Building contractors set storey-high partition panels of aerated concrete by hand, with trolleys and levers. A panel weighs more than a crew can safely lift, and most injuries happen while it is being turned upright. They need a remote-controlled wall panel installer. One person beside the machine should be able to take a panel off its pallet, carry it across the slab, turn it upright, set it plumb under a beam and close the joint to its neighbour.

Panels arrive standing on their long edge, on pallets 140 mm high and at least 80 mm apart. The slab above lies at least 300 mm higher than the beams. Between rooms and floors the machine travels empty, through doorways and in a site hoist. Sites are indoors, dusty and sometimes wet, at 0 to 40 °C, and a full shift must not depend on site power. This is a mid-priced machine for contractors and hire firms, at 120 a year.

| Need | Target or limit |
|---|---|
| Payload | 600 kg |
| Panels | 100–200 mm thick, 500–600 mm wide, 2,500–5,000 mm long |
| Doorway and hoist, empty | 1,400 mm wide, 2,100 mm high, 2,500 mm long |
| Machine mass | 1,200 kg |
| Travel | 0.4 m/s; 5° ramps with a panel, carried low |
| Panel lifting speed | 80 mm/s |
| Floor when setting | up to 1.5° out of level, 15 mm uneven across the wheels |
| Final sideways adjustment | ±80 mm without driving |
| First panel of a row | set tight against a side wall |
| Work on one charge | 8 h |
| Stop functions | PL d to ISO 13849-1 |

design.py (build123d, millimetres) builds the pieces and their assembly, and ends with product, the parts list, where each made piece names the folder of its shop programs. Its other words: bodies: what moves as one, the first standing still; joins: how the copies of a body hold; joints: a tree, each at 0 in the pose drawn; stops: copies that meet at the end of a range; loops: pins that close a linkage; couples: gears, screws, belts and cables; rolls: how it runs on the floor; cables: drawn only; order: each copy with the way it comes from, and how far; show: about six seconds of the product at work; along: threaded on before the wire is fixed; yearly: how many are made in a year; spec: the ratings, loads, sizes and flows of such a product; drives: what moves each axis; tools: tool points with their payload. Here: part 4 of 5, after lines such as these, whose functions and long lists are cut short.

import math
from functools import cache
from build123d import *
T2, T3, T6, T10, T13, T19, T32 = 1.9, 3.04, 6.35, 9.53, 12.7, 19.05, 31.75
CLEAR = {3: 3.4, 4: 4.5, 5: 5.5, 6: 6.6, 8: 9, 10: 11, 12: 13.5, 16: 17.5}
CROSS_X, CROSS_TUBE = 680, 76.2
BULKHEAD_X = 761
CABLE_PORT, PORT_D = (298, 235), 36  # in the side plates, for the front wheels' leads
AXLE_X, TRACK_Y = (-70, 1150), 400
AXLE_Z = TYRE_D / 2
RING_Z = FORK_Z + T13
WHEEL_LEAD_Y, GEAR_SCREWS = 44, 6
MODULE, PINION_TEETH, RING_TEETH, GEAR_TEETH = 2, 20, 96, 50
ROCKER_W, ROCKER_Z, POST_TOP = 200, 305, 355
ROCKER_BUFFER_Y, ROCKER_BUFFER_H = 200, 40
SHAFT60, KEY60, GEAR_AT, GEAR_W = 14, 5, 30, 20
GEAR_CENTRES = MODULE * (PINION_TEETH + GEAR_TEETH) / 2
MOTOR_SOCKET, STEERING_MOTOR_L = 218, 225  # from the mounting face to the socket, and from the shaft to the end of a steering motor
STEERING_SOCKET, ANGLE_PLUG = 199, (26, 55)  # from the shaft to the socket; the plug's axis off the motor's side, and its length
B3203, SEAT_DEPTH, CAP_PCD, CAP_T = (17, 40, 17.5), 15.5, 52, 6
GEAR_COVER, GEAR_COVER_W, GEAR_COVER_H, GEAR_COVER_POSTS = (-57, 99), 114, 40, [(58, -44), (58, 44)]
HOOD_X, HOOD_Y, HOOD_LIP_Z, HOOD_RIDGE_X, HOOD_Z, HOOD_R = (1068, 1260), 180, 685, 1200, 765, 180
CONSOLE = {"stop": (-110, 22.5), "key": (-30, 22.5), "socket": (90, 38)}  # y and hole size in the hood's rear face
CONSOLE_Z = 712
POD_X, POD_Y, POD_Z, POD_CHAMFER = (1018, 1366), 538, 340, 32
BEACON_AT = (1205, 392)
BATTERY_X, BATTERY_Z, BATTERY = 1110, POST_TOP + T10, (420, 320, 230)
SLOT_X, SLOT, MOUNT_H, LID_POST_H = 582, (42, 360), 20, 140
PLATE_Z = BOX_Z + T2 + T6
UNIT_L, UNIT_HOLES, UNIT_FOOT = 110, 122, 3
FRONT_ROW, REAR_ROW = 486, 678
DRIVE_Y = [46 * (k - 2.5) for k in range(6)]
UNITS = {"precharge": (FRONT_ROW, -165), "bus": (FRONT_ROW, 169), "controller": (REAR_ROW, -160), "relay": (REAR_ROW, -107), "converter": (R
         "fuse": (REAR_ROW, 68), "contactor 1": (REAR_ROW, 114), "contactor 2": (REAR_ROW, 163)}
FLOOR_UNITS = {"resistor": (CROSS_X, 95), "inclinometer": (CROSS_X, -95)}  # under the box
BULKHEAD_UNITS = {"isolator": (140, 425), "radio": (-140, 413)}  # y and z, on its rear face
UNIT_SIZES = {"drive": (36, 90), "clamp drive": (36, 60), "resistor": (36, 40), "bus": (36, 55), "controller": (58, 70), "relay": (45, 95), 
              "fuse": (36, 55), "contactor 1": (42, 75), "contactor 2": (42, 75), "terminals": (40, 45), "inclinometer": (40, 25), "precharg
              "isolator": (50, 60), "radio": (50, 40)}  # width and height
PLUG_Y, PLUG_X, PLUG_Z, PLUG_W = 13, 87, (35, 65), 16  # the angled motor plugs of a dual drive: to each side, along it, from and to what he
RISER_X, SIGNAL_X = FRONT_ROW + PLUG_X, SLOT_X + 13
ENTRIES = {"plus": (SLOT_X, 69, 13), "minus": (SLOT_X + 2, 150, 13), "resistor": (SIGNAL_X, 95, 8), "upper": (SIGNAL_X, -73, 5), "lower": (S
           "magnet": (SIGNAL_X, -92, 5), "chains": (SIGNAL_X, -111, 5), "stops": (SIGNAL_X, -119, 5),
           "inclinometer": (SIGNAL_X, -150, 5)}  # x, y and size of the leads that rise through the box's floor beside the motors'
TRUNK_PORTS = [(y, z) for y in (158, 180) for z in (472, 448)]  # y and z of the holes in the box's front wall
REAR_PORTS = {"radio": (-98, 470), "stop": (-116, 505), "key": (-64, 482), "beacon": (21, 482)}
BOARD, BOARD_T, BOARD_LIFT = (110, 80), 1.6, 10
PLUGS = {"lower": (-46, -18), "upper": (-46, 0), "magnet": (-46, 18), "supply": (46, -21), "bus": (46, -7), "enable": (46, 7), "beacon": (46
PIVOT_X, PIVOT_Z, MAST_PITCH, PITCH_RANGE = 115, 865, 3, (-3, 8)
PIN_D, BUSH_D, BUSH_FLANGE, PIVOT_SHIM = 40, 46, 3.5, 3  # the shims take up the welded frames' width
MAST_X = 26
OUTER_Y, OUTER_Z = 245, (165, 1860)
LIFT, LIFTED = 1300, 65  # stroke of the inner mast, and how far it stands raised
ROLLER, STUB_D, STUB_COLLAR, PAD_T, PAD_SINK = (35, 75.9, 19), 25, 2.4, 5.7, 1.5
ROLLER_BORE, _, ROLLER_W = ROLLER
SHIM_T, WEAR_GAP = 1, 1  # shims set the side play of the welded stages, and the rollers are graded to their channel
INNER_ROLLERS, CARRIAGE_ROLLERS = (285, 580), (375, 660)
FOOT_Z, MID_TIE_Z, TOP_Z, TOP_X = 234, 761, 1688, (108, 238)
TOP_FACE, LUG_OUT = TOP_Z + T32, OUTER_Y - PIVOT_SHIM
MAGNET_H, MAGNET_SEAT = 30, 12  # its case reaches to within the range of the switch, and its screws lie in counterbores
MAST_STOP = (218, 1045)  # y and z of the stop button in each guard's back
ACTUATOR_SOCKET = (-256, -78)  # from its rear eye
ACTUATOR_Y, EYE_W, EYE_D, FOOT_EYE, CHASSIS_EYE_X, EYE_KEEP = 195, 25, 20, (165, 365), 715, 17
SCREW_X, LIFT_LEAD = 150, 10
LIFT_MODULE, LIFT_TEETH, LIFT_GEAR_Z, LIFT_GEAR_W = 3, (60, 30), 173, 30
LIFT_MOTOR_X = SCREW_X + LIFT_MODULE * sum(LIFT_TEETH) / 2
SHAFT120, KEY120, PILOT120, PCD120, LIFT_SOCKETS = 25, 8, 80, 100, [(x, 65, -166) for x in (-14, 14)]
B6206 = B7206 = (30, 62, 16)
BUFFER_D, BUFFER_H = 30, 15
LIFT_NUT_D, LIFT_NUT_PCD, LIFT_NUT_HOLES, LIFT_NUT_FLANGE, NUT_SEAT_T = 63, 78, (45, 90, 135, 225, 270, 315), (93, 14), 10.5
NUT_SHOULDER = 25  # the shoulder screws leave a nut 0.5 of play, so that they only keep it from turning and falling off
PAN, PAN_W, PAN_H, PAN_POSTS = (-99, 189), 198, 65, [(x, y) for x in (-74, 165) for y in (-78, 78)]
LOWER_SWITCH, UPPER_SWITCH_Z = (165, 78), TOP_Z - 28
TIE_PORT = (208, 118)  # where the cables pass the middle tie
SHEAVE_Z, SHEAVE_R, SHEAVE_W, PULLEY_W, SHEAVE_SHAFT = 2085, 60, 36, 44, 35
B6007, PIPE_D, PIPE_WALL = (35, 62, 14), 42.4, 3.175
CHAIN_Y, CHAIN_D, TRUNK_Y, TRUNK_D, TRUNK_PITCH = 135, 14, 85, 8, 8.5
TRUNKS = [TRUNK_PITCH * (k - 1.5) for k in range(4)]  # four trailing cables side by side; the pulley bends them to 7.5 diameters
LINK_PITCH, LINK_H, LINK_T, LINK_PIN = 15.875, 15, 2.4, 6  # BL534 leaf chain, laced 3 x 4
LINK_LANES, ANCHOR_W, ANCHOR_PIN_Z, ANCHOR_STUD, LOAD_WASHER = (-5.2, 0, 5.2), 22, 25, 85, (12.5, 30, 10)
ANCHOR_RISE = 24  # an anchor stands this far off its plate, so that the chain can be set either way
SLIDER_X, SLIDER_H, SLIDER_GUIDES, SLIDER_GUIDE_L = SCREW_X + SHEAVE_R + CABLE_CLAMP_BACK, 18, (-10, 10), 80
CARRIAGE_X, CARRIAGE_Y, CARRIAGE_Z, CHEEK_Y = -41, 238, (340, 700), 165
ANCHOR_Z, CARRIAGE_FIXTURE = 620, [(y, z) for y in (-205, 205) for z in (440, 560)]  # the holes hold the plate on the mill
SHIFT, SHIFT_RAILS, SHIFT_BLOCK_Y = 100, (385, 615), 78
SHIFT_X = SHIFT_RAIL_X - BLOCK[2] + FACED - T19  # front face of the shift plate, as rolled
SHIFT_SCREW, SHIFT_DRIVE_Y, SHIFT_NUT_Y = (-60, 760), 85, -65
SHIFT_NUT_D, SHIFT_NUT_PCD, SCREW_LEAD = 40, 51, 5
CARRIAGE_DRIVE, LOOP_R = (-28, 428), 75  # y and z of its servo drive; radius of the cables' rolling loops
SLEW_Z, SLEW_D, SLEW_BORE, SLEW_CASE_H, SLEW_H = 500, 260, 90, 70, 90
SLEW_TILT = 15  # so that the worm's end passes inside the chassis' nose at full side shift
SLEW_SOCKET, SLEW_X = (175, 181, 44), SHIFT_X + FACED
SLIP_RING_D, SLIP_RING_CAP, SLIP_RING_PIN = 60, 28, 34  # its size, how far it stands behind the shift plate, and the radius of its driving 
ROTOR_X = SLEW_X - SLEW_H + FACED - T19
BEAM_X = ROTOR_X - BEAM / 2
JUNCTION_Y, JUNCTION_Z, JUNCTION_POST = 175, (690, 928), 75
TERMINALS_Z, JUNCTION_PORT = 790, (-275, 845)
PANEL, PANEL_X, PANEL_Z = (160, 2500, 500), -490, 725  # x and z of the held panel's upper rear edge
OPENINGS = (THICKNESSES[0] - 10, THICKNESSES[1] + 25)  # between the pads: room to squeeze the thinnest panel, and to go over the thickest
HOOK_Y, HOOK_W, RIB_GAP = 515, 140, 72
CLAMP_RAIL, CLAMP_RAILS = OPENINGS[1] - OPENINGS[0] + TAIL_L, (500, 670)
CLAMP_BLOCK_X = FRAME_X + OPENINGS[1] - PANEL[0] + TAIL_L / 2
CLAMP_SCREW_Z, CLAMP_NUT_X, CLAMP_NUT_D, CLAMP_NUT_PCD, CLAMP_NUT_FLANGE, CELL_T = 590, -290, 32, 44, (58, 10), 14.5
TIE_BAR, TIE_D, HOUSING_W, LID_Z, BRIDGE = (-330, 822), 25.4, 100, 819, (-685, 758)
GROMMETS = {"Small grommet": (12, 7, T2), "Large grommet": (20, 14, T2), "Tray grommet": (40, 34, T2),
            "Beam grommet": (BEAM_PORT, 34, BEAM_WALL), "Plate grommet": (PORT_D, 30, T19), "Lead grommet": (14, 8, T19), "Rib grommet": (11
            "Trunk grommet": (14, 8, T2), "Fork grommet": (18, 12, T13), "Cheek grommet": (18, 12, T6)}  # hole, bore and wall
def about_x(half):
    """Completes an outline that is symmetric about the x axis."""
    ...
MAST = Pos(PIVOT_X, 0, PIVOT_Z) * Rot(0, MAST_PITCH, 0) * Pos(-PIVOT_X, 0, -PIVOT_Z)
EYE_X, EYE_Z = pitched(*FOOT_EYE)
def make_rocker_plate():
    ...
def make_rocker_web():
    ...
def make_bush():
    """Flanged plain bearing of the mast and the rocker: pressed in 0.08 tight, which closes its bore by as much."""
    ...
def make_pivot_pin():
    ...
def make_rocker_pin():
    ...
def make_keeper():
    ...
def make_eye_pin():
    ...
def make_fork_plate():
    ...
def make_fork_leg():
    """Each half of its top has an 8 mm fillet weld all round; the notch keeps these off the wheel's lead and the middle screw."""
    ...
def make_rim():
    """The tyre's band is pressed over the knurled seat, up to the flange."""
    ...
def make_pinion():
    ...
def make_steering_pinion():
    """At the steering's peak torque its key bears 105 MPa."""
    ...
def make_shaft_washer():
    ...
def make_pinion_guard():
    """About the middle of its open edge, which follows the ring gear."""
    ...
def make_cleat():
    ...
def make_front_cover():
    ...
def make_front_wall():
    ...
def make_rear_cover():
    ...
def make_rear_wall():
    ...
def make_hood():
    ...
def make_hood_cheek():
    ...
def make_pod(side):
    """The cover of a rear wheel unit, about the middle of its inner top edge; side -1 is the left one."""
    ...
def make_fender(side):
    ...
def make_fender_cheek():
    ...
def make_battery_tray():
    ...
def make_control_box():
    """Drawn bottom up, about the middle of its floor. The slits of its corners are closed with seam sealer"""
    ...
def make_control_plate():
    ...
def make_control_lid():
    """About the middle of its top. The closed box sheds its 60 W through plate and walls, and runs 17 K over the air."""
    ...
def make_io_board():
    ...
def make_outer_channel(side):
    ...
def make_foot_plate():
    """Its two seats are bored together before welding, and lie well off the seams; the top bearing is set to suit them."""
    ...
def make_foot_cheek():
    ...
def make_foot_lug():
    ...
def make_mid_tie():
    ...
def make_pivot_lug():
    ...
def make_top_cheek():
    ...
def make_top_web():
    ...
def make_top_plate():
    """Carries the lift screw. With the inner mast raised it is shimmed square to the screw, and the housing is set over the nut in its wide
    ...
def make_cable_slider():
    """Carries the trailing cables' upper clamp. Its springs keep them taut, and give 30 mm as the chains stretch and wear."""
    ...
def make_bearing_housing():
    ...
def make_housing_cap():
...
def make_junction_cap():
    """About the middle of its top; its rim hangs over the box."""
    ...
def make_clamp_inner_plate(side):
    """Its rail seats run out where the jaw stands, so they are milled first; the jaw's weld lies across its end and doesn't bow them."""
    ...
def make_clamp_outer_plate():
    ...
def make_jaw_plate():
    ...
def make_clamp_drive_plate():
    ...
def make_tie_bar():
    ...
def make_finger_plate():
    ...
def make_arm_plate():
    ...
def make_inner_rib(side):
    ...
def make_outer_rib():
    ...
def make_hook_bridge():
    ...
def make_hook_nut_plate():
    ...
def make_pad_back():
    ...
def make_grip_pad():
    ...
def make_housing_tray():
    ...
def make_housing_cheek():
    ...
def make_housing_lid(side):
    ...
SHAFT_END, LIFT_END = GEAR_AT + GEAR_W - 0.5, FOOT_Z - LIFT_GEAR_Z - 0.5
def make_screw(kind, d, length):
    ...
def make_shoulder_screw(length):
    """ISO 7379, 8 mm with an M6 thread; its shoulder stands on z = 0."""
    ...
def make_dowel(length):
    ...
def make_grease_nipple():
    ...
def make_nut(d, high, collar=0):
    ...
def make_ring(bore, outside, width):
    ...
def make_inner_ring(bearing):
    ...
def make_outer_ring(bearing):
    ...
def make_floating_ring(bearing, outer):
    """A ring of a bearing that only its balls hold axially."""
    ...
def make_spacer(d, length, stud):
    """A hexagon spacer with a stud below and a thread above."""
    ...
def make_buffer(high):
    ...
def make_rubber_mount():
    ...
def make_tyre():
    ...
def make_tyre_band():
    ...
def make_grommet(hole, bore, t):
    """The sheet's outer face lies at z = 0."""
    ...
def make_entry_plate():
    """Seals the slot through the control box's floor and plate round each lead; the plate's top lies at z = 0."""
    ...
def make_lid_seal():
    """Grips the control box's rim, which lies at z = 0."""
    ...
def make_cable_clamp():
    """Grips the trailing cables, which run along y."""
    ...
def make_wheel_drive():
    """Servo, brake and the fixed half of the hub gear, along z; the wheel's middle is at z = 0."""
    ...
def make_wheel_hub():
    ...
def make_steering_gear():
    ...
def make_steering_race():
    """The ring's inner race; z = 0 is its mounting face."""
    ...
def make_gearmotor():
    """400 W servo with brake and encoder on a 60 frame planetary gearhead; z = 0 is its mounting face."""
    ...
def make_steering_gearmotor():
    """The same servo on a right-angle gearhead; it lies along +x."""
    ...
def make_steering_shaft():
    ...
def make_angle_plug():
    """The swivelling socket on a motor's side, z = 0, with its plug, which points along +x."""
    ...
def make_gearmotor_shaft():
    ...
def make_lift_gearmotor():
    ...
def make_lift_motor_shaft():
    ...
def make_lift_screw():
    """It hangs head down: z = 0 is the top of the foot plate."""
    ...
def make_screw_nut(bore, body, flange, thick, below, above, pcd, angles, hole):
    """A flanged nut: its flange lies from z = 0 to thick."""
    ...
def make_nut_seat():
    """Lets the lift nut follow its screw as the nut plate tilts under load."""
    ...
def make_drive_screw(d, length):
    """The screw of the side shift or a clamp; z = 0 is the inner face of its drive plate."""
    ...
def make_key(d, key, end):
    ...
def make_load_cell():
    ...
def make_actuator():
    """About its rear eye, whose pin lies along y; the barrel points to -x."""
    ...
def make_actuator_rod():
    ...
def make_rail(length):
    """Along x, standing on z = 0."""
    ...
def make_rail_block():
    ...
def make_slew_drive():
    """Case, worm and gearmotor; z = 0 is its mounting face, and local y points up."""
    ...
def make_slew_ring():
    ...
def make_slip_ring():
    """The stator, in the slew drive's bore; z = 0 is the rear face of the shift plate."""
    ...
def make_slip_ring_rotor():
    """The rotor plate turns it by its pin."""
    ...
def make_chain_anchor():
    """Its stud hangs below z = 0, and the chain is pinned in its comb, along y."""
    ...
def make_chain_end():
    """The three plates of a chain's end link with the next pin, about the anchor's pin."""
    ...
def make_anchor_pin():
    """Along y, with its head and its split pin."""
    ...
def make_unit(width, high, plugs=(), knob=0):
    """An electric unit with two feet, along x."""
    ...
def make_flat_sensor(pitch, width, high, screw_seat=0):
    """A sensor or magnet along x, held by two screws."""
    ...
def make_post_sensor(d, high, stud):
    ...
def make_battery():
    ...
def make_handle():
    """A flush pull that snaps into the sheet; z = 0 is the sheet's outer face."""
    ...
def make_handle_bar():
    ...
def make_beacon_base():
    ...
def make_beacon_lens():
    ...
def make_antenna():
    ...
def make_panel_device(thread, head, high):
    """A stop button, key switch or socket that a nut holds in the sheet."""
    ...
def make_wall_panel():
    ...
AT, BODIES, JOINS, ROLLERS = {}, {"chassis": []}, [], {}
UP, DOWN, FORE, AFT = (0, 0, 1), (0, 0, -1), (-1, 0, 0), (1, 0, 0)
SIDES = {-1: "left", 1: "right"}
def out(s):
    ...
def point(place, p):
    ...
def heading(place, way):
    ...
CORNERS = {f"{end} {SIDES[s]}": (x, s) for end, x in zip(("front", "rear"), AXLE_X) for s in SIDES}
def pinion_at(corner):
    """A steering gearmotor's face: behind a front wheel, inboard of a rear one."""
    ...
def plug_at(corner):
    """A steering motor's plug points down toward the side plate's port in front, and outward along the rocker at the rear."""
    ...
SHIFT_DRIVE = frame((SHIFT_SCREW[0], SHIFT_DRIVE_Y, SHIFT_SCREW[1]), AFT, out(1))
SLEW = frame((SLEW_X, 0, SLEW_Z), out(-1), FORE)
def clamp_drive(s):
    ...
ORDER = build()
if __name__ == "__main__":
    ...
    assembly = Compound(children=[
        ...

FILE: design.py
        *[at * make_screw("Button screw", 6, 12) for at in AT["Button screw M6x12"]],  # Button screw M6x12
        *[at * make_cleat() for at in AT["Cleat"]],  # Cleat
        *[at * make_buffer(ROCKER_BUFFER_H) for at in AT["Rocker buffer"]],  # Rocker buffer
        *[at * make_rocker_plate() for at in AT["Rocker plate"]],  # Rocker plate
        *[at * make_rocker_web() for at in AT["Rocker web"]],  # Rocker web
        *[at * make_bush() for at in AT["Bush"]],  # Bush
        *[at * make_steering_gearmotor() for at in AT["Steering gearmotor"]],  # Steering gearmotor
        *[at * make_steering_shaft() for at in AT["Steering gearmotor shaft"]],  # Steering gearmotor shaft
        *[at * make_angle_plug() for at in AT["Steering motor plug"]],  # Steering motor plug
        *[at * make_steering_pinion() for at in AT["Steering pinion"]],  # Steering pinion
        *[at * make_screw("Cap screw", 5, 30) for at in AT["Cap screw M5x30, thread lock"]],  # Cap screw M5x30, thread lock
        *[at * make_pinion() for at in AT["Pinion"]],  # Pinion
        *[at * make_shaft_washer() for at in AT["Shaft washer"]],  # Shaft washer
        *[at * make_screw("Button screw", 6, 16) for at in AT["Button screw M6x16, thread lock"]],  # Button screw M6x16, thread lock
        *[at * make_spacer(6, GEAR_COVER_H, 10) for at in AT["Cover spacer"]],  # Cover spacer
        *[at * make_pinion_guard() for at in AT["Pinion guard"]],  # Pinion guard
        *[at * make_rocker_pin() for at in AT["Rocker pin"]],  # Rocker pin
        *[at * make_keeper() for at in AT["Keeper"]],  # Keeper
        *[at * make_grease_nipple() for at in AT["Grease nipple"]],  # Grease nipple
        *[at * make_screw("Hexagon bolt", 8, 20) for at in AT["Hexagon bolt M8x20, thread lock"]],  # Hexagon bolt M8x20, thread lock
        *[at * make_fork_plate() for at in AT["Fork plate"]],  # Fork plate
        *[at * make_fork_leg() for at in AT["Fork leg"]],  # Fork leg
        *[at * make_grommet(*GROMMETS["Fork grommet"]) for at in AT["Fork grommet"]],  # Fork grommet
        *[at * make_steering_gear() for at in AT["Steering ring gear"]],  # Steering ring gear
        *[at * make_steering_race() for at in AT["Steering ring race"]],  # Steering ring race
        *[at * make_screw("Cap screw", 8, 25) for at in AT["Cap screw M8x25, thread lock"]],  # Cap screw M8x25, thread lock
        *[at * make_wheel_drive() for at in AT["Wheel drive"]],  # Wheel drive
        *[at * make_wheel_hub() for at in AT["Wheel drive hub"]],  # Wheel drive hub
        *[at * make_screw("Cap screw", 10, 30) for at in AT["Cap screw M10x30, thread lock"]],  # Cap screw M10x30, thread lock
        *[at * make_rim() for at in AT["Rim"]],  # Rim
        *[at * make_tyre_band() for at in AT["Tyre band"]],  # Tyre band
        *[at * make_tyre() for at in AT["Tyre"]],  # Tyre
        *[at * make_screw("Cap screw", 8, 30) for at in AT["Cap screw M8x30, thread lock"]],  # Cap screw M8x30, thread lock
        *[at * make_screw("Cap screw", 8, 35) for at in AT["Cap screw M8x35, thread lock"]],  # Cap screw M8x35, thread lock
        *[at * make_actuator() for at in AT["Pitch actuator"]],  # Pitch actuator
        *[at * make_actuator_rod() for at in AT["Pitch actuator rod"]],  # Pitch actuator rod
        *[at * make_eye_pin() for at in AT["Eye pin"]],  # Eye pin
        *[at * make_outer_channel(-1) for at in AT["Outer mast channel left"]],  # Outer mast channel left
        *[at * make_outer_channel(1) for at in AT["Outer mast channel right"]],  # Outer mast channel right
        *[at * make_foot_plate() for at in AT["Foot plate"]],  # Foot plate
        *[at * make_mid_tie() for at in AT["Mid tie"]],  # Mid tie
        *[at * make_foot_cheek() for at in AT["Foot cheek"]],  # Foot cheek
        *[at * make_foot_lug() for at in AT["Foot lug"]],  # Foot lug
        *[at * make_pivot_lug() for at in AT["Pivot lug"]],  # Pivot lug
        *[at * make_top_cheek() for at in AT["Top cheek"]],  # Top cheek
        *[at * make_top_web() for at in AT["Top web"]],  # Top web
        *[at * make_cable_clamp() for at in AT["Cable clamp"]],  # Cable clamp
        *[at * make_screw("Cap screw", 5, 25) for at in AT["Cap screw M5x25, thread lock"]],  # Cap screw M5x25, thread lock
        *[at * make_buffer(BUFFER_H) for at in AT["Buffer"]],  # Buffer
        *[at * make_flat_sensor(44, 30, 18) for at in AT["Upper limit switch"]],  # Upper limit switch
        *[at * make_screw("Cap screw", 4, 25) for at in AT["Cap screw M4x25, thread lock"]],  # Cap screw M4x25, thread lock
        *[at * make_floating_ring(B6206, False) for at in AT["Foot bearing inner ring"]],  # Foot bearing inner ring
        *[at * make_floating_ring(B6206, True) for at in AT["Foot bearing outer ring"]],  # Foot bearing outer ring
        *[at * make_housing_cap() for at in AT["Housing cap"]],  # Housing cap
        *[at * make_inner_channel() for at in AT["Inner mast channel"]],  # Inner mast channel
        *[at * make_inner_tie() for at in AT["Inner mast tie"]],  # Inner mast tie
        *[at * make_nut_plate() for at in AT["Nut plate"]],  # Nut plate
        *[at * make_nut_gusset() for at in AT["Nut gusset"]],  # Nut gusset
        *[at * make_head_cheek() for at in AT["Head cheek"]],  # Head cheek
        *[at * make_roller_stub() for at in AT["Roller stub"]],  # Roller stub
        *[at * make_head_tie() for at in AT["Head tie"]],  # Head tie
        *[at * make_ring(ROLLER_BORE + 0.1, 45, SHIM_T) for at in AT["Roller shim"]],  # Roller shim
        *[at * make_inner_ring(ROLLER) for at in AT["Mast roller inner ring"]],  # Mast roller inner ring
        *[at * make_outer_ring(ROLLER) for at in AT["Mast roller"]],  # Mast roller
        *[at * make_thrust_pad() for at in AT["Thrust pad"]],  # Thrust pad
        *[at * make_screw("Countersunk screw", 5, 16) for at in AT["Countersunk screw M5x16, thread lock"]],  # Countersunk screw M5x16, thread lock
        *[at * make_screw("Countersunk screw", 6, 16) for at in AT["Countersunk screw M6x16, thread lock"]],  # Countersunk screw M6x16, thread lock
        *[at * make_screw_nut(40, LIFT_NUT_D, *LIFT_NUT_FLANGE, 20, 100, LIFT_NUT_PCD, LIFT_NUT_HOLES, CLEAR[8]) for at in AT["Lift ball nut"]],  # Lift ball nut
        *[at * make_nut_seat() for at in AT["Lift nut seat"]],  # Lift nut seat
        *[at * make_shoulder_screw(NUT_SHOULDER) for at in AT["Nut screw"]],  # Nut screw
        *[at * make_lift_screw() for at in AT["Lift ball screw"]],  # Lift ball screw
        *[at * make_flat_sensor(56, 36, MAGNET_H, MAGNET_SEAT) for at in AT["Magnet"]],  # Magnet
        *[at * make_screw("Cap screw", 4, 20) for at in AT["Cap screw M4x20, thread lock"]],  # Cap screw M4x20, thread lock
        *[at * make_top_plate() for at in AT["Top plate"]],  # Top plate
        *[at * make_screw("Cap screw", 10, 50) for at in AT["Cap screw M10x50, thread lock"]],  # Cap screw M10x50, thread lock
        *[at * make_grommet(*GROMMETS["Lead grommet"]) for at in AT["Lead grommet"]],  # Lead grommet
        *[at * make_screw("Cap screw", 10, 35) for at in AT["Cap screw M10x35, thread lock"]],  # Cap screw M10x35, thread lock
        *[at * make_bearing_housing() for at in AT["Bearing housing"]],  # Bearing housing
        *[at * make_inner_ring(B7206) for at in AT["Thrust bearing inner ring"]],  # Thrust bearing inner ring
        *[at * make_outer_ring(B7206) for at in AT["Thrust bearing outer ring"]],  # Thrust bearing outer ring
        *[at * make_ring(30, 45, 7) for at in AT["Bearing locknut"]],  # Bearing locknut
        *[at * make_ring(8.4, 16, 1.6) for at in AT["Washer M8"]],  # Washer M8
        *[at * make_screw("Cap screw", 8, 60) for at in AT["Cap screw M8x60, thread lock"]],  # Cap screw M8x60, thread lock
        *[at * make_post_sensor(30, 86, 8) for at in AT["Lower limit switch"]],  # Lower limit switch
        *[at * make_chain_anchor() for at in AT["Chain anchor"]],  # Chain anchor
        *[at * make_chain_end() for at in AT["Chain end"]],  # Chain end
        *[at * make_anchor_pin() for at in AT["Anchor pin"]],  # Anchor pin
        *[at * make_ring(*LOAD_WASHER) for at in AT["Load washer"]],  # Load washer
        *[at * make_nut(12, 6) for at in AT["Thin nut M12"]],  # Thin nut M12
        *[at * make_nut(12, 10.8, 3.6) for at in AT["Lock nut M12"]],  # Lock nut M12
        *[at * make_cable_slider() for at in AT["Cable slider"]],  # Cable slider
        *[at * make_ring(8.75, 11.25, SLIDER_GUIDE_L - SLIDER_H) for at in AT["Slider spring"]],  # Slider spring
        *[at * make_shoulder_screw(SLIDER_GUIDE_L) for at in AT["Slider guide"]],  # Slider guide
        *[at * make_key(SHAFT120, KEY120, LIFT_END) for at in AT["Lift key"]],  # Lift key
        *[at * make_lift_gearmotor() for at in AT["Lift gearmotor"]],  # Lift gearmotor
        *[at * make_lift_motor_shaft() for at in AT["Lift gearmotor shaft"]],  # Lift gearmotor shaft
        *[at * make_lift_gear() for at in AT["Lift gear"]],  # Lift gear
        *[at * make_end_washer() for at in AT["End washer"]],  # End washer
        *[at * make_screw("Cap screw", 10, 25) for at in AT["Cap screw M10x25, thread lock"]],  # Cap screw M10x25, thread lock
        *[at * make_lift_pinion() for at in AT["Lift pinion"]],  # Lift pinion
        *[at * make_spacer(6, PAN_H, 10) for at in AT["Pan spacer"]],  # Pan spacer
        *[at * make_gear_pan() for at in AT["Gear pan"]],  # Gear pan
        *[at * make_guide_block() for at in AT["Guide block"]],  # Guide block
        *[at * make_wear_pad() for at in AT["Wear pad"]],  # Wear pad
        *[at * make_ring(10.5, 30, 2.5) for at in AT["Washer M10"]],  # Washer M10
        *[at * make_screw("Hexagon bolt", 10, 25) for at in AT["Hexagon bolt M10x25, thread lock"]],  # Hexagon bolt M10x25, thread lock
        *[at * make_post_sensor(22, 88, 6) for at in AT["Magnet switch"]],  # Magnet switch
        *[at * make_carriage_plate() for at in AT["Carriage plate"]],  # Carriage plate
        *[at * make_carriage_cheek() for at in AT["Carriage cheek"]],  # Carriage cheek
        *[at * make_anchor_lug() for at in AT["Anchor lug"]],  # Anchor lug
        *[at * make_rail(2 * CARRIAGE_Y) for at in AT["Shift rail"]],  # Shift rail
        *[at * make_shift_drive_plate() for at in AT["Shift drive plate"]],  # Shift drive plate
        *[at * make_shift_drive_foot() for at in AT["Shift drive foot"]],  # Shift drive foot
        *[at * make_dowel(32) for at in AT["Dowel"]],  # Dowel
        *[at * make_inner_ring(B3203) for at in AT["Screw bearing inner ring"]],  # Screw bearing inner ring
        *[at * make_outer_ring(B3203) for at in AT["Screw bearing outer ring"]],  # Screw bearing outer ring
        *[at * make_bearing_cap() for at in AT["Bearing cap"]],  # Bearing cap
        *[at * make_screw("Countersunk screw", 4, 16) for at in AT["Countersunk screw M4x16, thread lock"]],  # Countersunk screw M4x16, thread lock
        *[at * make_gearmotor() for at in AT["Shift gearmotor"]],  # Shift gearmotor
        *[at * make_gearmotor_shaft() for at in AT["Shift gearmotor shaft"]],  # Shift gearmotor shaft
        *[at * make_shift_plate() for at in AT["Shift plate"]],  # Shift plate
        *[at * make_shift_nut_bracket() for at in AT["Shift nut bracket"]],  # Shift nut bracket
        *[at * make_rail_block() for at in AT["Rail block"]],  # Rail block
        *[at * make_screw("Countersunk screw", 8, 25) for at in AT["Countersunk screw M8x25, thread lock"]],  # Countersunk screw M8x25, thread lock
        *[at * make_slew_drive() for at in AT["Slew drive"]],  # Slew drive
        *[at * make_slew_ring() for at in AT["Slew drive ring"]],  # Slew drive ring
        *[at * make_slip_ring() for at in AT["Slip ring"]],  # Slip ring
        *[at * make_slip_ring_rotor() for at in AT["Slip ring rotor"]],  # Slip ring rotor
        *[at * make_screw("Cap screw", 12, 35) for at in AT["Cap screw M12x35, thread lock"]],  # Cap screw M12x35, thread lock
        *[at * make_screw_nut(25, SHIFT_NUT_D, 62, 10, 35, 10, SHIFT_NUT_PCD, 4, CLEAR[6]) for at in AT["Shift ball nut"]],  # Shift ball nut
        *[at * make_drive_screw(25, 270) for at in AT["Shift ball screw"]],  # Shift ball screw
        *[at * make_screw("Cap screw", 6, 25) for at in AT["Cap screw M6x25, thread lock"]],  # Cap screw M6x25, thread lock
        *[at * make_ring(17, 28, 5) for at in AT["Screw locknut"]],  # Screw locknut
        *[at * make_key(SHAFT60, KEY60, SHAFT_END) for at in AT["Screw key"]],  # Screw key
        *[at * make_screw_gear() for at in AT["Screw gear"]],  # Screw gear
        *[at * make_gear_cover() for at in AT["Gear cover"]],  # Gear cover
        *[at * make_shift_stop() for at in AT["Shift stop"]],  # Shift stop
        *[at * make_screw("Button screw", 8, 25) for at in AT["Button screw M8x25, thread lock"]],  # Button screw M8x25, thread lock
        *[at * make_unit(*UNIT_SIZES["drive"], (-1, 1)) for at in AT["Dual servo drive"]],  # Dual servo drive
        *[at * make_screw("Cap screw", 4, 8) for at in AT["Cap screw M4x8, thread lock"]],  # Cap screw M4x8, thread lock
        *[at * make_sheave() for at in AT["Sheave"]],  # Sheave
        *[at * make_inner_ring(B6007) for at in AT["Sheave bearing inner ring"]],  # Sheave bearing inner ring
        *[at * make_outer_ring(B6007) for at in AT["Sheave bearing outer ring"]],  # Sheave bearing outer ring
        *[at * make_short_spacer() for at in AT["Short spacer"]],  # Short spacer
        *[at * make_cable_pulley() for at in AT["Cable pulley"]],  # Cable pulley
        *[at * make_long_spacer() for at in AT["Long spacer"]],  # Long spacer
        *[at * make_sheave_shaft() for at in AT["Sheave shaft"]],  # Sheave shaft
        *[at * make_head_cap() for at in AT["Head cap"]],  # Head cap
        *[at * make_head_guard() for at in AT["Head guard"]],  # Head guard
        *[at * make_guard(-1) for at in AT["Guard left"]],  # Guard left
        *[at * make_guard(1) for at in AT["Guard right"]],  # Guard right
        *[at * make_pivot_pin() for at in AT["Pivot pin"]],  # Pivot pin
        *[at * make_ring(PIN_D + 0.1, 50, PIVOT_SHIM) for at in AT["Pivot shim"]],  # Pivot shim
        *[at * make_battery_tray() for at in AT["Battery tray"]],  # Battery tray
        *[at * make_screw("Countersunk screw", 8, 20) for at in AT["Countersunk screw M8x20, thread lock"]],  # Countersunk screw M8x20, thread lock
        *[at * make_battery() for at in AT["Battery"]],  # Battery
        *[at * make_screw("Cap screw", 8, 16) for at in AT["Cap screw M8x16, thread lock"]],  # Cap screw M8x16, thread lock
        *[at * make_rubber_mount() for at in AT["Rubber mount"]],  # Rubber mount
        *[at * make_control_box() for at in AT["Control box"]],  # Control box
        *[at * make_control_plate() for at in AT["Control plate"]],  # Control plate
        *[at * make_entry_plate() for at in AT["Cable entry plate"]],  # Cable entry plate
        *[at * make_grommet(*GROMMETS["Trunk grommet"]) for at in AT["Trunk grommet"]],  # Trunk grommet
        *[at * make_grommet(*GROMMETS["Large grommet"]) for at in AT["Large grommet"]],  # Large grommet
        *[at * make_grommet(*GROMMETS["Small grommet"]) for at in AT["Small grommet"]],  # Small grommet
        *[at * make_unit(*UNIT_SIZES["resistor"]) for at in AT["Braking resistor"]],  # Braking resistor
        *[at * make_unit(*UNIT_SIZES["isolator"], knob=48) for at in AT["Battery isolator"]],  # Battery isolator
        *[at * make_unit(*UNIT_SIZES["radio"]) for at in AT["Safety radio"]],  # Safety radio
        *[at * make_unit(*UNIT_SIZES["precharge"]) for at in AT["Precharge relay"]],  # Precharge relay
        *[at * make_unit(*UNIT_SIZES["bus"]) for at in AT["Bus block"]],  # Bus block
        *[at * make_unit(*UNIT_SIZES["controller"]) for at in AT["Motion controller"]],  # Motion controller
        *[at * make_unit(*UNIT_SIZES["relay"]) for at in AT["Safety relay"]],  # Safety relay
        *[at * make_unit(*UNIT_SIZES["converter"]) for at in AT["Converter"]],  # Converter
        *[at * make_unit(*UNIT_SIZES["contactor 1"]) for at in AT["Contactor"]],  # Contactor
        *[at * make_unit(*UNIT_SIZES["fuse"]) for at in AT["Main fuse"]],  # Main fuse
        *[at * make_spacer(3, BOARD_LIFT, 6) for at in AT["Board spacer"]],  # Board spacer
        *[at * make_io_board() for at in AT["IO board"]],  # IO board
        *[at * make_screw("Cap screw", 3, 8) for at in AT["Cap screw M3x8"]],  # Cap screw M3x8
        *[at * make_spacer(6, LID_POST_H, 6) for at in AT["Lid spacer"]],  # Lid spacer
        *[at * make_lid_seal() for at in AT["Lid seal"]],  # Lid seal
        *[at * make_control_lid() for at in AT["Control lid"]],  # Control lid
        *[at * make_front_cover() for at in AT["Front cover"]],  # Front cover
        *[at * make_front_wall() for at in AT["Front cover wall"]],  # Front cover wall
        *[at * make_handle() for at in AT["Flush handle"]],  # Flush handle
        *[at * make_handle_bar() for at in AT["Flush handle bar"]],  # Flush handle bar
        *[at * make_rear_cover() for at in AT["Rear cover"]],  # Rear cover
        *[at * make_rear_wall() for at in AT["Rear cover wall"]],  # Rear cover wall
        *[at * make_hood() for at in AT["Hood"]],  # Hood
        *[at * make_hood_cheek() for at in AT["Hood cheek"]],  # Hood cheek
        *[at * make_panel_device(22, 40, 32) for at in AT["Emergency stop button"]],  # Emergency stop button
        *[at * make_ring(22, 30, 6) for at in AT["Panel nut"]],  # Panel nut
        *[at * make_panel_device(22, 26, 16) for at in AT["Key switch"]],  # Key switch
        *[at * make_panel_device(36, 52, 24) for at in AT["Charging socket"]],  # Charging socket
        *[at * make_ring(36, 46, 6) for at in AT["Socket nut"]],  # Socket nut
        *[at * make_screw("Button screw", 6, 10) for at in AT["Button screw M6x10"]],  # Button screw M6x10
        *[at * make_pod(-1) for at in AT["Pod left"]],  # Pod left
        *[at * make_beacon_base() for at in AT["Beacon base"]],  # Beacon base
        *[at * make_beacon_lens() for at in AT["Beacon lens"]],  # Beacon lens
        *[at * make_nut(20, 10) for at in AT["Thin nut M20"]],  # Thin nut M20
        *[at * make_fender(-1) for at in AT["Fender left"]],  # Fender left
        *[at * make_fender_cheek() for at in AT["Fender cheek"]],  # Fender cheek
        *[at * make_pod(1) for at in AT["Pod right"]],  # Pod right
        *[at * make_antenna() for at in AT["Antenna"]],  # Antenna
        *[at * make_fender(1) for at in AT["Fender right"]],  # Fender right
        *[at * make_rotor_plate() for at in AT["Rotor plate"]],  # Rotor plate
        *[at * make_beam() for at in AT["Beam"]],  # Beam
        *[at * make_beam_flange() for at in AT["Beam flange"]],  # Beam flange
        *[at * make_grommet(*GROMMETS["Beam grommet"]) for at in AT["Beam grommet"]],  # Beam grommet
        *[at * make_junction_plate() for at in AT["Junction plate"]],  # Junction plate
        *[at * make_unit(*UNIT_SIZES["terminals"]) for at in AT["Terminal block"]],  # Terminal block
        *[at * make_unit(*UNIT_SIZES["inclinometer"]) for at in AT["Inclinometer"]],  # Inclinometer
        *[at * make_spacer(6, JUNCTION_POST, 6) for at in AT["Junction spacer"]],  # Junction spacer
        *[at * make_junction_box() for at in AT["Junction box"]],  # Junction box
        *[at * make_junction_cap() for at in AT["Junction cap"]],  # Junction cap
        *[at * make_jaw_plate() for at in AT["Jaw plate"]],  # Jaw plate
        *[at * make_clamp_inner_plate(-1) for at in AT["Clamp inner plate left"]],  # Clamp inner plate left
        *[at * make_clamp_inner_plate(1) for at in AT["Clamp inner plate right"]],  # Clamp inner plate right
        *[at * make_clamp_outer_plate() for at in AT["Clamp outer plate"]],  # Clamp outer plate
        *[at * make_housing_tray() for at in AT["Housing tray"]],  # Housing tray
        *[at * make_grommet(*GROMMETS["Tray grommet"]) for at in AT["Tray grommet"]],  # Tray grommet
        *[at * make_pad_back() for at in AT["Pad back"]],  # Pad back
        *[at * make_grip_pad() for at in AT["Grip pad"]],  # Grip pad
        *[at * make_screw("Cap screw", 6, 20) for at in AT["Cap screw M6x20, thread lock"]],  # Cap screw M6x20, thread lock
        *[at * make_rail(CLAMP_RAIL) for at in AT["Clamp rail"]],  # Clamp rail
        *[at * make_finger_plate() for at in AT["Finger plate"]],  # Finger plate
        *[at * make_arm_plate() for at in AT["Hook arm"]],  # Hook arm
        *[at * make_inner_rib(-1) for at in AT["Hook inner rib left"]],  # Hook inner rib left
        *[at * make_inner_rib(1) for at in AT["Hook inner rib right"]],  # Hook inner rib right
        *[at * make_hook_nut_plate() for at in AT["Hook nut plate"]],  # Hook nut plate
        *[at * make_hook_bridge() for at in AT["Hook bridge"]],  # Hook bridge
        *[at * make_outer_rib() for at in AT["Hook outer rib"]],  # Hook outer rib
        *[at * make_screw("Button screw", 8, 22) for at in AT["Button screw M8x22, thread lock"]],  # Button screw M8x22, thread lock
        *[at * make_grommet(*GROMMETS["Rib grommet"]) for at in AT["Rib grommet"]],  # Rib grommet
        *[at * make_load_cell() for at in AT["Load cell"]],  # Load cell
        *[at * make_screw_nut(24, CLAMP_NUT_D, *CLAMP_NUT_FLANGE, 35, 10, CLAMP_NUT_PCD, 4, CLEAR[8]) for at in AT["Clamp nut"]],  # Clamp nut
        *[at * make_drive_screw(24, 302) for at in AT["Clamp screw"]],  # Clamp screw
        *[at * make_clamp_drive_plate() for at in AT["Clamp drive plate"]],  # Clamp drive plate
        *[at * make_gearmotor() for at in AT["Clamp gearmotor"]],  # Clamp gearmotor
        *[at * make_gearmotor_shaft() for at in AT["Clamp gearmotor shaft"]],  # Clamp gearmotor shaft
        *[at * make_screw("Cap screw", 6, 35) for at in AT["Cap screw M6x35, thread lock"]],  # Cap screw M6x35, thread lock
        *[at * make_unit(*UNIT_SIZES["clamp drive"]) for at in AT["Clamp servo drive"]],  # Clamp servo drive
        *[at * make_spacer(6, HOUSING_W, 10) for at in AT["Housing spacer"]],  # Housing spacer
        *[at * make_tie_bar() for at in AT["Tie bar"]],  # Tie bar
        *[at * make_housing_lid(-1) for at in AT["Housing lid left"]],  # Housing lid left
        *[at * make_housing_cheek() for at in AT["Housing cheek"]],  # Housing cheek
        *[at * make_grommet(*GROMMETS["Cheek grommet"]) for at in AT["Cheek grommet"]],  # Cheek grommet
        *[at * make_screw("Cap screw", 12, 30) for at in AT["Cap screw M12x30, thread lock"]],  # Cap screw M12x30, thread lock
        *[at * make_housing_lid(1) for at in AT["Housing lid right"]],  # Housing lid right
        *[at * make_wall_panel() for at in AT["Wall panel"]],  # Wall panel
    ])

# ======== Axes

MAST_UP, MAST_AFT = heading(MAST, UP), heading(MAST, AFT)
JOINTS = [{"name": "rocker", "type": "hinge", "on": "chassis", "moves": "rocker", "at": [AXLE_X[1], 0, ROCKER_Z], "axis": AFT, "range": [-1.3, 1.3], "holds_by": "load"}]
STOPS = [{"joint": "rocker", "at": -1.3 * s, "between": ["Rocker plate-1", f"Rocker buffer-{k}"]} for k, s in enumerate(SIDES, 1)]
COUPLES, DRIVES, LOOPS = [], [], []


def hinge(name, on, at, axis, moves=None, **more):
    JOINTS.append({"name": name, "type": "hinge", "on": on, "moves": moves or name, "at": at, "axis": axis, **more})


def slide(name, on, moves, at, axis, span, **more):
    JOINTS.append({"name": name, "type": "slide", "on": on, "moves": moves, "at": at, "axis": axis, "range": span, **more})


def geared_screw(name, joint, on, place, nut, screw, k, ratio):
    """A screw that its gearmotor turns through a spur pair."""
    axis = heading(place, UP)
    hinge(f"{name} screw", on, point(place, (0, 0, 0)), axis)
    hinge(f"{name} pinion", on, point(place, (GEAR_CENTRES, 0, 0)), axis)
    COUPLES.append({"follows": f"{name} screw", "drive": joint, "ratio": ratio, "between": [screw, nut], "unit": True})
    COUPLES.append({"follows": f"{name} pinion", "drive": f"{name} screw", "ratio": -GEAR_TEETH / PINION_TEETH, "between": [f"Pinion-{k}", f"Screw gear-{k}"]})


# A loaded front tyre takes 125 N m to turn on the spot; gearmotor and ring give 320.
for k, (corner, (x, s)) in enumerate(CORNERS.items(), 1):
    carrier = "chassis" if x < 0 else "rocker"
    hinge(f"{corner} steering", carrier, [x, s * TRACK_Y, RING_Z], UP, f"{corner} fork", range=[-90, 90])
    hinge(f"{corner} wheel", f"{corner} fork", [x, s * TRACK_Y, AXLE_Z], out(-1))
    hinge(f"{corner} pinion", carrier, point(pinion_at(corner), (0, 0, GEAR_AT)), UP)
    COUPLES.append({"follows": f"{corner} pinion", "drive": f"{corner} steering", "ratio": -RING_TEETH / PINION_TEETH, "between": [f"Steering pinion-{k}", f"Steering ring gear-{k}"]})
    DRIVES.append({"joint": f"{corner} steering", "by": [f"Steering gearmotor-{k}", f"Steering gearmotor shaft-{k}"], "rated": 150, "peak": 250, "speed": 30})
    DRIVES.append({"joint": f"{corner} wheel", "by": [f"Wheel drive-{k}", f"Wheel drive hub-{k}"], "rated": 62, "peak": 180, "speed": 287, "brake": True})

hinge("pitch", "chassis", [PIVOT_X, 0, PIVOT_Z], out(1), "outer mast", range=[a - MAST_PITCH for a in PITCH_RANGE])
# Two actuators of 10 kN push side by side, 500 below the pins; the drive names one and is rated for both
DRIVES.append({"joint": "pitch", "by": ["Pitch actuator-1", "Pitch actuator rod-1"], "rated": 10000, "peak": 20000, "speed": 1, "brake": True})
for s, name in SIDES.items():
    hinge(f"{name} actuator", "chassis", [CHASSIS_EYE_X, s * ACTUATOR_Y, EYE_Z], out(1), range=[-2, 2])
    slide(f"{name} rod", f"{name} actuator", f"{name} rod", [EYE_X, s * ACTUATOR_Y, EYE_Z], FORE, [-55, 55])
    LOOPS.append({"between": [f"{name} rod", "outer mast"], "at": [EYE_X, s * ACTUATOR_Y, EYE_Z], "axis": out(1)})

slide("lift", "outer mast", "inner mast", point(MAST, (MAST_X, 0, INNER_ROLLERS[1])), MAST_UP, [-LIFTED, LIFT - LIFTED])
slide("carriage", "inner mast", "carriage", point(MAST, (MAST_X, 0, SLEW_Z)), MAST_UP, [-LIFTED, LIFT - LIFTED])
hinge("lift screw", "outer mast", point(MAST, (SCREW_X, 0, FOOT_Z)), MAST_UP)
hinge("lift pinion", "outer mast", point(MAST, (LIFT_MOTOR_X, 0, FOOT_Z)), MAST_UP)
COUPLES += [{"follows": "carriage", "drive": "lift", "ratio": 1, "cable": True},
            {"follows": "lift screw", "drive": "lift", "ratio": -360 / LIFT_LEAD, "between": ["Lift ball screw-1", "Lift ball nut-1"], "unit": True},
            {"follows": "lift pinion", "drive": "lift screw", "ratio": -LIFT_TEETH[0] / LIFT_TEETH[1], "between": ["Lift pinion-1", "Lift gear-1"]}]
SHEAVES = {"left sheave": -CHAIN_Y, "right sheave": CHAIN_Y, "cable pulley": TRUNK_Y}
for name, y in SHEAVES.items():
    hinge(name, "inner mast", point(MAST, (SCREW_X, y, SHEAVE_Z)), out(1))
for name, (carrier, place) in ROLLERS.items():
    hinge(name, carrier, point(place, (0, 0, 0)), out(1))
STOPS += [{"joint": "lift", "at": -LIFTED, "between": ["Inner mast tie-1", "Buffer-1"]}, {"joint": "lift", "at": LIFT - LIFTED, "between": ["Nut plate-1", "Buffer-3"]}]
# With the rated load at full lift it stands on slopes to 4 degrees; the safety controller stops the lift on more than 2, by the inclinometer on the floor plate.
# By the load washers under the chains it stops lifting at 110% of the rated load (950 kg would tip it at the worst), and lowering as soon as a chain goes slack.
DRIVES.append({"joint": "lift", "by": ["Lift gearmotor-1", "Lift gearmotor shaft-1"], "rated": 24000, "peak": 45000, "speed": 50, "brake": True})

slide("side shift", "carriage", "shift slide", point(MAST, (SHIFT_X, 0, SLEW_Z)), out(1), [-SHIFT, SHIFT])
geared_screw("shift", "side shift", "carriage", MAST * SHIFT_DRIVE, "Shift ball nut-1", "Shift ball screw-1", 1, -360 / SCREW_LEAD)
STOPS += [{"joint": "side shift", "at": s * SHIFT, "between": [f"Rail block-{k + 2}", f"Shift stop-{k}"]} for k, s in enumerate(SIDES, 1)]
DRIVES.append({"joint": "side shift", "by": ["Shift gearmotor-1", "Shift gearmotor shaft-1"], "rated": 2000, "peak": 6000, "speed": 20, "brake": True})

# No piece bars the rotation: the controller does, until the lift is high enough for the panel's length
hinge("panel rotation", "shift slide", point(MAST, (SHIFT_X, 0, SLEW_Z)), MAST_AFT, "gripper", range=[-95, 95], after={"lift": 500}, holds_by=["Slew drive-1", "Slew drive ring-1"])
DRIVES.append({"joint": "panel rotation", "by": ["Slew drive-1", "Slew drive ring-1"], "rated": 1500, "peak": 3000, "speed": 6, "brake": True})

# Four pads at 9 kN and a friction of 0.5 hold three times the rated load; the screws lock themselves. Each nut pulls its hook through the load cell.
for k, (s, name) in enumerate(SIDES.items(), 1):
    opened, shut = PANEL[0] - OPENINGS[1], PANEL[0] - OPENINGS[0]
    slide(f"{name} clamp", "gripper", f"{name} hook", point(MAST, (CLAMP_BLOCK_X, s * HOOK_Y, CLAMP_SCREW_Z)), MAST_AFT, [opened, shut])
    geared_screw(f"{name} clamp", f"{name} clamp", "gripper", MAST * clamp_drive(s), f"Clamp nut-{k}", f"Clamp screw-{k}", k + 1, -360 / SCREW_LEAD)
    STOPS += [{"joint": f"{name} clamp", "at": at, "between": [f"Hook inner rib {name}-1", f"{piece}-{k}"]} for at, piece in ((opened, "Jaw plate"), (shut, "Clamp drive plate"))]
    DRIVES.append({"joint": f"{name} clamp", "by": [f"Clamp gearmotor-{k}", f"Clamp gearmotor shaft-{k}"], "rated": 9000, "peak": 11000, "speed": 10, "brake": True})

slide("panel", "gripper", "panel", point(MAST, (PANEL_X, 0, SLEW_Z)), out(-1), [0, 2000], loose=True)


def lifted(by):
    """The sheaves roll on the chains as the inner mast rises."""
    return {"lift": by, **{name: round(math.degrees(by / SHEAVE_R)) for name in SHEAVES}}


# ======== Cables

def run(body, place, *corners, radius=0):
    """A stretch of cable that is tied to one body; it hangs free from one stretch to the next. The ties are not drawn"""
    return body, place, [Vector(*c) for c in corners], radius


def cable(d, finish, *runs):
    """Rounds each corner to a little over three diameters."""
    through = []
    for body, place, corners, radius in runs:
        ways = [(b - a).normalized() for a, b in zip(corners, corners[1:])]
        spots, r = [(corners[0], ways[0])], radius or 3.15 * d
        for corner, a, b in zip(corners[1:], ways, ways[1:]):
            half = math.radians(a.get_angle(b)) / 2
            middle = (corner + (b - a).normalized() * (r / math.cos(half) - r), (a + b).normalized())
            spots += [(corner - a * r * math.tan(half), a), *[middle] * (half > 0.5), (corner + b * r * math.tan(half), b)]
        spots.append((corners[-1], ways[-1]))
        through += [[body, point(place, p), heading(place, way)] for k, (p, way) in enumerate(spots) if not k or (p - spots[k - 1][0]).length > 0.2]
    return {"d": d, "finish": finish, "through": through}


def fixed(*corners):
    return run("chassis", Pos(), *corners)


def on_mast(body, *corners, radius=0):
    return run(body, MAST, *corners, radius=radius)


def rolling(body, start, end, way):
    """The bend of a rolling loop, which takes up a slide's whole stroke."""
    r = math.dist(start, end) / 2
    return on_mast(body, start, *[Vector(*p) + Vector(*way) * r for p in (start, end)], end, radius=r)


def slack(*corners):
    """A bight that hangs loose between mast and chassis, and takes up the pitch."""
    return fixed(*corners)


def twisting(body, *corners):
    """Half a metre of a wheel's lead lies untied, and takes up the steering at 180 degrees a metre."""
    return run(body, Pos(), *corners)


def top_of(unit, x, y=0):
    """A terminal on top of a unit in the control box."""
    return UNITS[unit][0] + x, UNITS[unit][1] + y, PLATE_Z + UNIT_SIZES[unit][1]


def plug(name):
    return REAR_ROW + PLUGS[name][0], PLUGS[name][1], PLATE_Z + BOARD_LIFT + BOARD_T + 7


def jumper(d, finish, a, b, z):
    return cable(d, finish, fixed(a, (*a[:2], z), (*b[:2], z), b))

def into_drive(y, z):
    """Up through the floor of the control box, to a drive's motor plug."""
    return (RISER_X, y, z), (RISER_X, y, PLATE_Z + PLUG_Z[0])


def into_box(key, low, high):
    """Up through the floor of the control box."""
    return [(*ENTRIES[key][:2], z) for z in (low, high)]


def over_head(y):
    """Up behind the mast, over the head and down to the carriage."""
    top = SHEAVE_Z + SHEAVE_R
    return on_mast("inner mast", (BACK_X, y, SHEAVE_Z), (BACK_X, y, top), (FRONT_X, y, top), (FRONT_X, y, SHEAVE_Z), radius=SHEAVE_R)


# Supply rails
#   48 V, 200 A: battery, lockable isolator, main fuse, two contactors in series, bus block. The first closes without load; the precharge relay then
#     bridges the second through 22 ohm (2.5 A) until the drives' links stand at 90%. From the bus block, each on its own fuse: six dual drives and the
#     braking resistor (40 A each), trailing cable 1 to the carriage's dual drive (30 A), trailing cable 3 through the slip ring to the junction box (25 A).
#   24 V, 12 A: converter, fed ahead of the contactors by the 10 A fuse and switched on by the key at its enable input. It feeds controller,
#     safety controller, radio, IO board, and through the bus block the logic and brake outputs of all drives; that lead carries its return too.
#   Charging, 48 V 30 A: socket to the fused charging port of the battery's own management board.
# Motors: one hybrid cable each carries phases, brake and encoder: 9 mm for 400 W, 10 mm for 750 W, two of 10 mm for the lift.
#   Dual drives 1 and 6: front wheel and steering. 2 and 5: rear wheel and steering. 3: lift, both channels in parallel. 4: both pitch actuators.
#   Carriage drive: side shift and slew. Clamp drives: clamp motor and load cell, by the red leads from the junction box.
# Signals: CAN and safe torque off run with each drive's supply cable, and in trailing cables 2 and 4. Lift limit switches: inputs of the IO board, whose
#   outputs work the beacon and enable the safety controller. Inclinometer: CAN at the controller, read by the safety controller. Antenna: safety radio.
#   Safety controller, on two channels each: stop buttons on the hood and on both sides of the mast, safety radio (the transmitter's stop button, or a
#   lost link), magnet switch, load washers, and the contactors' mirror contacts. It tells the IO board when the mast is raised.
# A stop is of category 1: the drives slow down for 0.5 s; then both contactors and safe torque off drop, and the brakes fall in.
# Once the inner mast leaves the magnet switch, 80 mm up, the safety controller holds travel to 0.1 m/s. If the brakes then fall in at once, the loaded
#   machine has 10 J, and needs 21 J to go over at full lift, pitched forward, on 2 degrees. With the mast down the front brakes give 0.15 g, and it bears 0.33.
LEAD, POWER, MOTOR, SIGNAL = "black rubber", "red plastic", "orange plastic", "grey plastic"
BACK_X, FRONT_X, CHAIN_END = SCREW_X + SHEAVE_R, SCREW_X - SHEAVE_R, ANCHOR_RISE + ANCHOR_PIN_Z + LINK_PITCH + LINK_H / 2
UNIT_FRONT, UNIT_END, POLE = REAR_ROW - UNIT_L / 2, REAR_ROW + UNIT_L / 2, (BATTERY_X - BATTERY[0] / 2 - 22, BATTERY_Z + 70)
CABLES = [cable(CHAIN_D, "blackened steel", on_mast("outer mast", *[(BACK_X, s * CHAIN_Y, TOP_FACE + CHAIN_END + z) for z in (0, 25)]), over_head(s * CHAIN_Y),
                on_mast("carriage", *[(FRONT_X, s * CHAIN_Y, ANCHOR_Z + CHAIN_END + z) for z in (25, 0)])) for s in SIDES]

# Battery and control box
(y, z), x = BULKHEAD_UNITS["isolator"], BULKHEAD_X + 50
CABLES += [cable(13, POWER, fixed((POLE[0], 40, POLE[1]), (x, 40, z), (x, y - UNIT_L / 2, z))),
           cable(13, POWER, fixed((x, y - 35, z - UNIT_SIZES["isolator"][0] / 2), (x, y - 35, 345), *into_box("plus", 345, 472), (UNIT_FRONT, 69, 472))),
           cable(13, LEAD, fixed((POLE[0], -40, POLE[1]), (830, -40, POLE[1]), (830, -40, 320), (720, -40, 320), (660, ENTRIES["minus"][1], 320), *into_box("minus", 320, 472),
                                 (FRONT_ROW + UNIT_L / 2, 158, 472))),
           cable(8, LEAD, fixed((CROSS_X - UNIT_L / 2, FLOOR_UNITS["resistor"][1], 225), *into_box("resistor", 225, 470), (SIGNAL_X, 178, 470), (FRONT_ROW + UNIT_L / 2, 178, 470))),
           cable(5, SIGNAL, fixed((CROSS_X - UNIT_L / 2, FLOOR_UNITS["inclinometer"][1], 215), (SIGNAL_X, FLOOR_UNITS["inclinometer"][1], 215), *into_box("inclinometer", 300, 470),
                                  (UNIT_FRONT, ENTRIES["inclinometer"][1], 470))),
           jumper(13, POWER, top_of("fuse", -38), top_of("contactor 1", 38), 548), jumper(13, POWER, top_of("contactor 1", -38), top_of("contactor 2", 38), 548),
           jumper(13, POWER, top_of("contactor 2", -38), top_of("bus", 44, 9), 548),
           jumper(5, POWER, top_of("contactor 1", -50, -14), top_of("precharge", 46, 8), 563), jumper(5, POWER, top_of("precharge", -46), top_of("bus", -46, 10), 530),
           jumper(5, SIGNAL, top_of("relay", -46, -16), top_of("precharge", 34, -8), 543),
           *[jumper(10, LEAD, top_of("bus", 11 * k - 35, 10), (FRONT_ROW + 11 * k - 35, y, PLATE_Z + UNIT_SIZES["drive"][1]), 551) for k, y in enumerate(DRIVE_Y)],
           jumper(5, POWER, top_of("fuse", 0, -10), top_of("converter", 0, 8), 520), jumper(5, POWER, top_of("converter", -20), top_of("controller", -20), 545),
           jumper(5, POWER, top_of("converter", -45, -8), top_of("relay", -45, 0), 545), jumper(5, POWER, top_of("converter", 46), plug("supply"), 520),
           jumper(5, SIGNAL, top_of("controller", 35), plug("bus"), 534), jumper(5, SIGNAL, top_of("relay", 22), plug("enable"), 545),
           jumper(5, SIGNAL, top_of("relay", -26, 14), plug("magnet"), 540),
           jumper(5, SIGNAL, top_of("relay", 10), top_of("contactor 1", 0), 560), jumper(5, SIGNAL, top_of("relay", -8), top_of("contactor 2", -8, 10), 560),
           jumper(6, SIGNAL, top_of("controller", -46), top_of("bus", 32, -10), 535), jumper(6, POWER, top_of("converter", -46, 10), top_of("bus", 50, -11), 526),
           jumper(5, SIGNAL, top_of("relay", -32), top_of("bus", 41, -11), 556)]

# Console, beacon, antenna and radio
for key, x in (("stop", 840), ("key", 850)):
    (y, _), (port, z) = CONSOLE[key], REAR_PORTS[key]
    CABLES.append(cable(6, SIGNAL, fixed((HOOD_X[1] - 40, y, CONSOLE_Z), (1185, y, CONSOLE_Z), (1185, y, 615), (x, port, 615), (x, port, z), (UNIT_END, port, z))))
CABLES.append(cable(10, POWER, fixed((HOOD_X[1] - 40, CONSOLE["socket"][0], CONSOLE_Z), *[(1180, CONSOLE["socket"][0], z) for z in (CONSOLE_Z, BATTERY_Z + BATTERY[2])])))
RADIO_Y, RADIO_TOP = BULKHEAD_UNITS["radio"][0], BULKHEAD_UNITS["radio"][1] + UNIT_SIZES["radio"][0] / 2
for s, x, (y, z), end in ((-1, 870, REAR_PORTS["beacon"], [(plug("beacon")[0], *REAR_PORTS["beacon"]), plug("beacon")]), (1, 806, (RADIO_Y, 462), [(806, RADIO_Y, RADIO_TOP)])):
    a, b = BEACON_AT
    CABLES.append(cable(5, LEAD, fixed((a, s * b, POD_Z - 16), (a, s * b, 302), (a + 5, s * 212, 318), (a + 5, s * 212, z), (x, s * 212, z), (x, y, z), *end)))
CABLES.append(cable(6, SIGNAL, fixed((792, REAR_PORTS["radio"][0], RADIO_TOP), (792, *REAR_PORTS["radio"]), (UNIT_END, *REAR_PORTS["radio"]))))

# Wheels and steering
for corner, (x, s) in CORNERS.items():
    y, fork = s * TRACK_Y, f"{corner} fork"
    rising = run(fork, Pos(), *[(x, y - s * WHEEL_LEAD_Y, z) for z in (AXLE_Z + 64, RING_Z + 21)], (x, y - s * WHEEL_LEAD_Y / 2, RING_Z + 29))
    axis = [(x, y, 278), (x, y, 317)]
    steering = [point(plug_at(corner), (ANGLE_PLUG[1] + a, 0, ANGLE_PLUG[0])) for a in (0, 29)]
    if x < 0:
        (a, z), drive = CABLE_PORT, s * DRIVE_Y[5]
        CABLES += [cable(10, MOTOR, rising, twisting("chassis", *axis, (x + 60, s * 475, 300), (200, s * 475, 300), (a - 7, s * 475, z), (a - 7, s * 320, z)),
                         fixed((a - 7, s * 300, z), (a - 7, s * 182, z), (490, s * 182, z), *into_drive(drive - PLUG_Y * s, z))),
                   cable(9, MOTOR, fixed(*steering, (a + 7, s * 196, z), (505, s * 196, z), *into_drive(drive + PLUG_Y * s, z)))]
    else:
        drive = s * DRIVE_Y[4]
        CABLES += [cable(10, MOTOR, rising, twisting("rocker", *axis, (x - 55, s * 340, 305), (x - 55, s * 205, 308), (x - 115, s * 205, 308)),
                         fixed((940, s * 205, 290), (900, s * 205, 290), (810, drive + PLUG_Y * s, 285), *into_drive(drive + PLUG_Y * s, 285))),
                   cable(9, MOTOR, run("rocker", Pos(), steering[0], (x - 55, s * 185, 308), (x - 115, s * 185, 312)),
                         fixed((945, s * 185, 290), (908, s * 185, 290), (818, drive - PLUG_Y * s, 285), *into_drive(drive - PLUG_Y * s, 285)))]

# Pitch, lift, and the mast's switches and stop buttons
for s, name in SIDES.items():
    y, x, z = DRIVE_Y[3] + PLUG_Y * s, CHASSIS_EYE_X + ACTUATOR_SOCKET[0], EYE_Z + ACTUATOR_SOCKET[1]
    lane = 414 - 6 * s
    CABLES.append(cable(9, MOTOR, run(f"{name} actuator", Pos(), (x, s * ACTUATOR_Y, z), (lane, s * ACTUATOR_Y, z), (lane, s * 160, z)), fixed((lane, s * 85, 250), (lane, y, 250), *into_drive(y, 250))))
for (a, b, c), s in zip(LIFT_SOCKETS, SIDES):
    x, y, z, plug_y = LIFT_MOTOR_X + a, -b - 45, FOOT_Z - c, DRIVE_Y[2] - PLUG_Y * s
    CABLES.append(cable(10, MOTOR, on_mast("outer mast", (x, -b, z), (x, y, z), (x, y, z - 40)), slack((x + 85, y + 12 - 8 * s, 262), (x + 95, y + 16 - 8 * s, 262)),
                        fixed((490, plug_y, 340), *into_drive(plug_y, 340))))
SWITCH_Y, WASHER_Z, STOP_END, (a, b) = -OUTER_Y - T13 / 2, TOP_Z - LOAD_WASHER[2] / 2, MAST_STOP[0] - 11, TIE_PORT
SWITCH_LEADS = {"upper": [(BACK_X + 6, -30, UPPER_SWITCH_Z), (BACK_X + 6, -68, UPPER_SWITCH_Z), (BACK_X + 6, -68, 1610), (a, 7 - b, 1400)],
                "lower": [*[(x, y, TOP_FACE + 20) for x, y in ((LOWER_SWITCH[0] + 15, 66), (197, 45), (241, 45))], (241, 45, 1635), (241, -b, 1635), (241, -b, 1570), (a, -b, 1400)],
                "magnet": [(MAST_X + 11, SWITCH_Y, 1905), (92, SWITCH_Y, 1905), (92, -217, 1790), (92, -217, 1530), (a, -b - 7, 1400)],
                "chains": [(BACK_X - 5, 14 - CHAIN_Y, WASHER_Z), (BACK_X - 5, -95, WASHER_Z), (BACK_X - 5, -95, 1600), (a - 7, -b, 1400)],
                "stops": [(BACK_X + 2, -STOP_END, MAST_STOP[1]), (BACK_X + 2, -138, MAST_STOP[1]), (a + 7, -b, 900)]}
for k, (key, corners) in enumerate(SWITCH_LEADS.items()):
    lane, z, y = -b - 12 - 6 * k, 358 + 7 * k, ENTRIES[key][1]
    end = [(SIGNAL_X, plug(key)[1], 476 - 8 * k), (*plug(key)[:2], 476 - 8 * k), plug(key)] if key in ("upper", "lower") else [(UNIT_FRONT, y, 476 - 8 * k)]
    CABLES.append(cable(5, SIGNAL, on_mast("outer mast", *corners, (*corners[-1][:2], 520)), slack((280, lane - 12, 320), (290, lane - 12, 320)),
                        fixed((400, -105, z), (470, -105, z), (540, y, z), *into_box(key, z, 476 - 8 * k), *end)))
CABLES += [cable(5, SIGNAL, on_mast("outer mast", *[(BACK_X + 9, s * (CHAIN_Y - 12), WASHER_Z) for s in SIDES])),
           cable(5, SIGNAL, on_mast("outer mast", *about_x([(BACK_X + 14, STOP_END, MAST_STOP[1]), (BACK_X + 14, 145, MAST_STOP[1]), (240, 105, MID_TIE_Z + T19 + 3)])))]

# Trailing cables, for drag chains, 8 mm: supply and signals of the carriage's drive, and of the gripper by way of the slip ring. They are clamped on the
# carriage and on the sprung slider, and hang in a bight under that.
LOOP_X = (SHIFT_X + T19 + 18, CARRIAGE_X - T19 - 6)
for k, (offset, (port, z)) in enumerate(zip(TRUNKS, TRUNK_PORTS)):
    y, (tie_x, tie_y) = TRUNK_Y + offset, (TIE_PORT[0] + 4.5 * (-1) ** k, TIE_PORT[1] + 4.5 * (2 * (k // 2) - 1))
    r, s = LOOP_R - 10 * (k % 2 == 0), -(-1) ** k
    if k < 2:
        ends = [on_mast("carriage", (FRONT_X, y, ANCHOR_Z + 30), (FRONT_X, y, 540 - 10 * k), (22, 12 * k, 540 - 10 * k), (22, 12 * k, CARRIAGE_DRIVE[1] + UNIT_SIZES["drive"][0] / 2))]
    else:
        x, upper, lower = LOOP_X[0], SLEW_Z + r, SLEW_Z - r
        ends = [on_mast("carriage", (FRONT_X, y, ANCHOR_Z + 30), (FRONT_X, y, upper), (x, y, upper), (x, 45, upper)), rolling("shift slide", (x, -100, upper), (x, -100, lower), out(-1)),
                on_mast("shift slide", (x, -45, lower), (x, 6 * s, lower), (x, 6 * s, SLEW_Z - SLIP_RING_D / 2))]
    CABLES.append(cable(TRUNK_D, SIGNAL, fixed((FRONT_ROW - UNIT_L / 2, port, z), (385, port, z)), slack((270, tie_y - 6, 385 - 5 * s), (260, tie_y - 8, 385 - 5 * s)),
                        on_mast("outer mast", (tie_x, tie_y, 600), (tie_x, tie_y, 1080), (tie_x, y + 105, 1340), (BACK_X, y, 1590), (BACK_X, y, TOP_FACE + 40), radius=SHEAVE_R), over_head(y), *ends))
CABLES.append(cable(13, SIGNAL, on_mast("gripper", (SLEW_X - SLEW_H + 0.5, 0, SLEW_Z), (BEAM_X, 0, SLEW_Z), (BEAM_X, 0, 590), (JUNCTION_PORT[0], 0, 660), (JUNCTION_PORT[0], 0, 705),
                                        (ROTOR_X - 35, 0, TERMINALS_Z - 20))))

# Carriage and gripper
SHIFT_MOTOR_X, SHIFT_PLUG_Y = SHIFT_SCREW[0] + GEAR_CENTRES, SHIFT_DRIVE_Y - MOTOR_SOCKET
SLEW_LEAD, upper, lower = [point(SLEW * Rot(0, 0, SLEW_TILT) * Pos(x, 0), SLEW_SOCKET) for x in (0, 52)], SLEW_Z + LOOP_R, SLEW_Z - LOOP_R
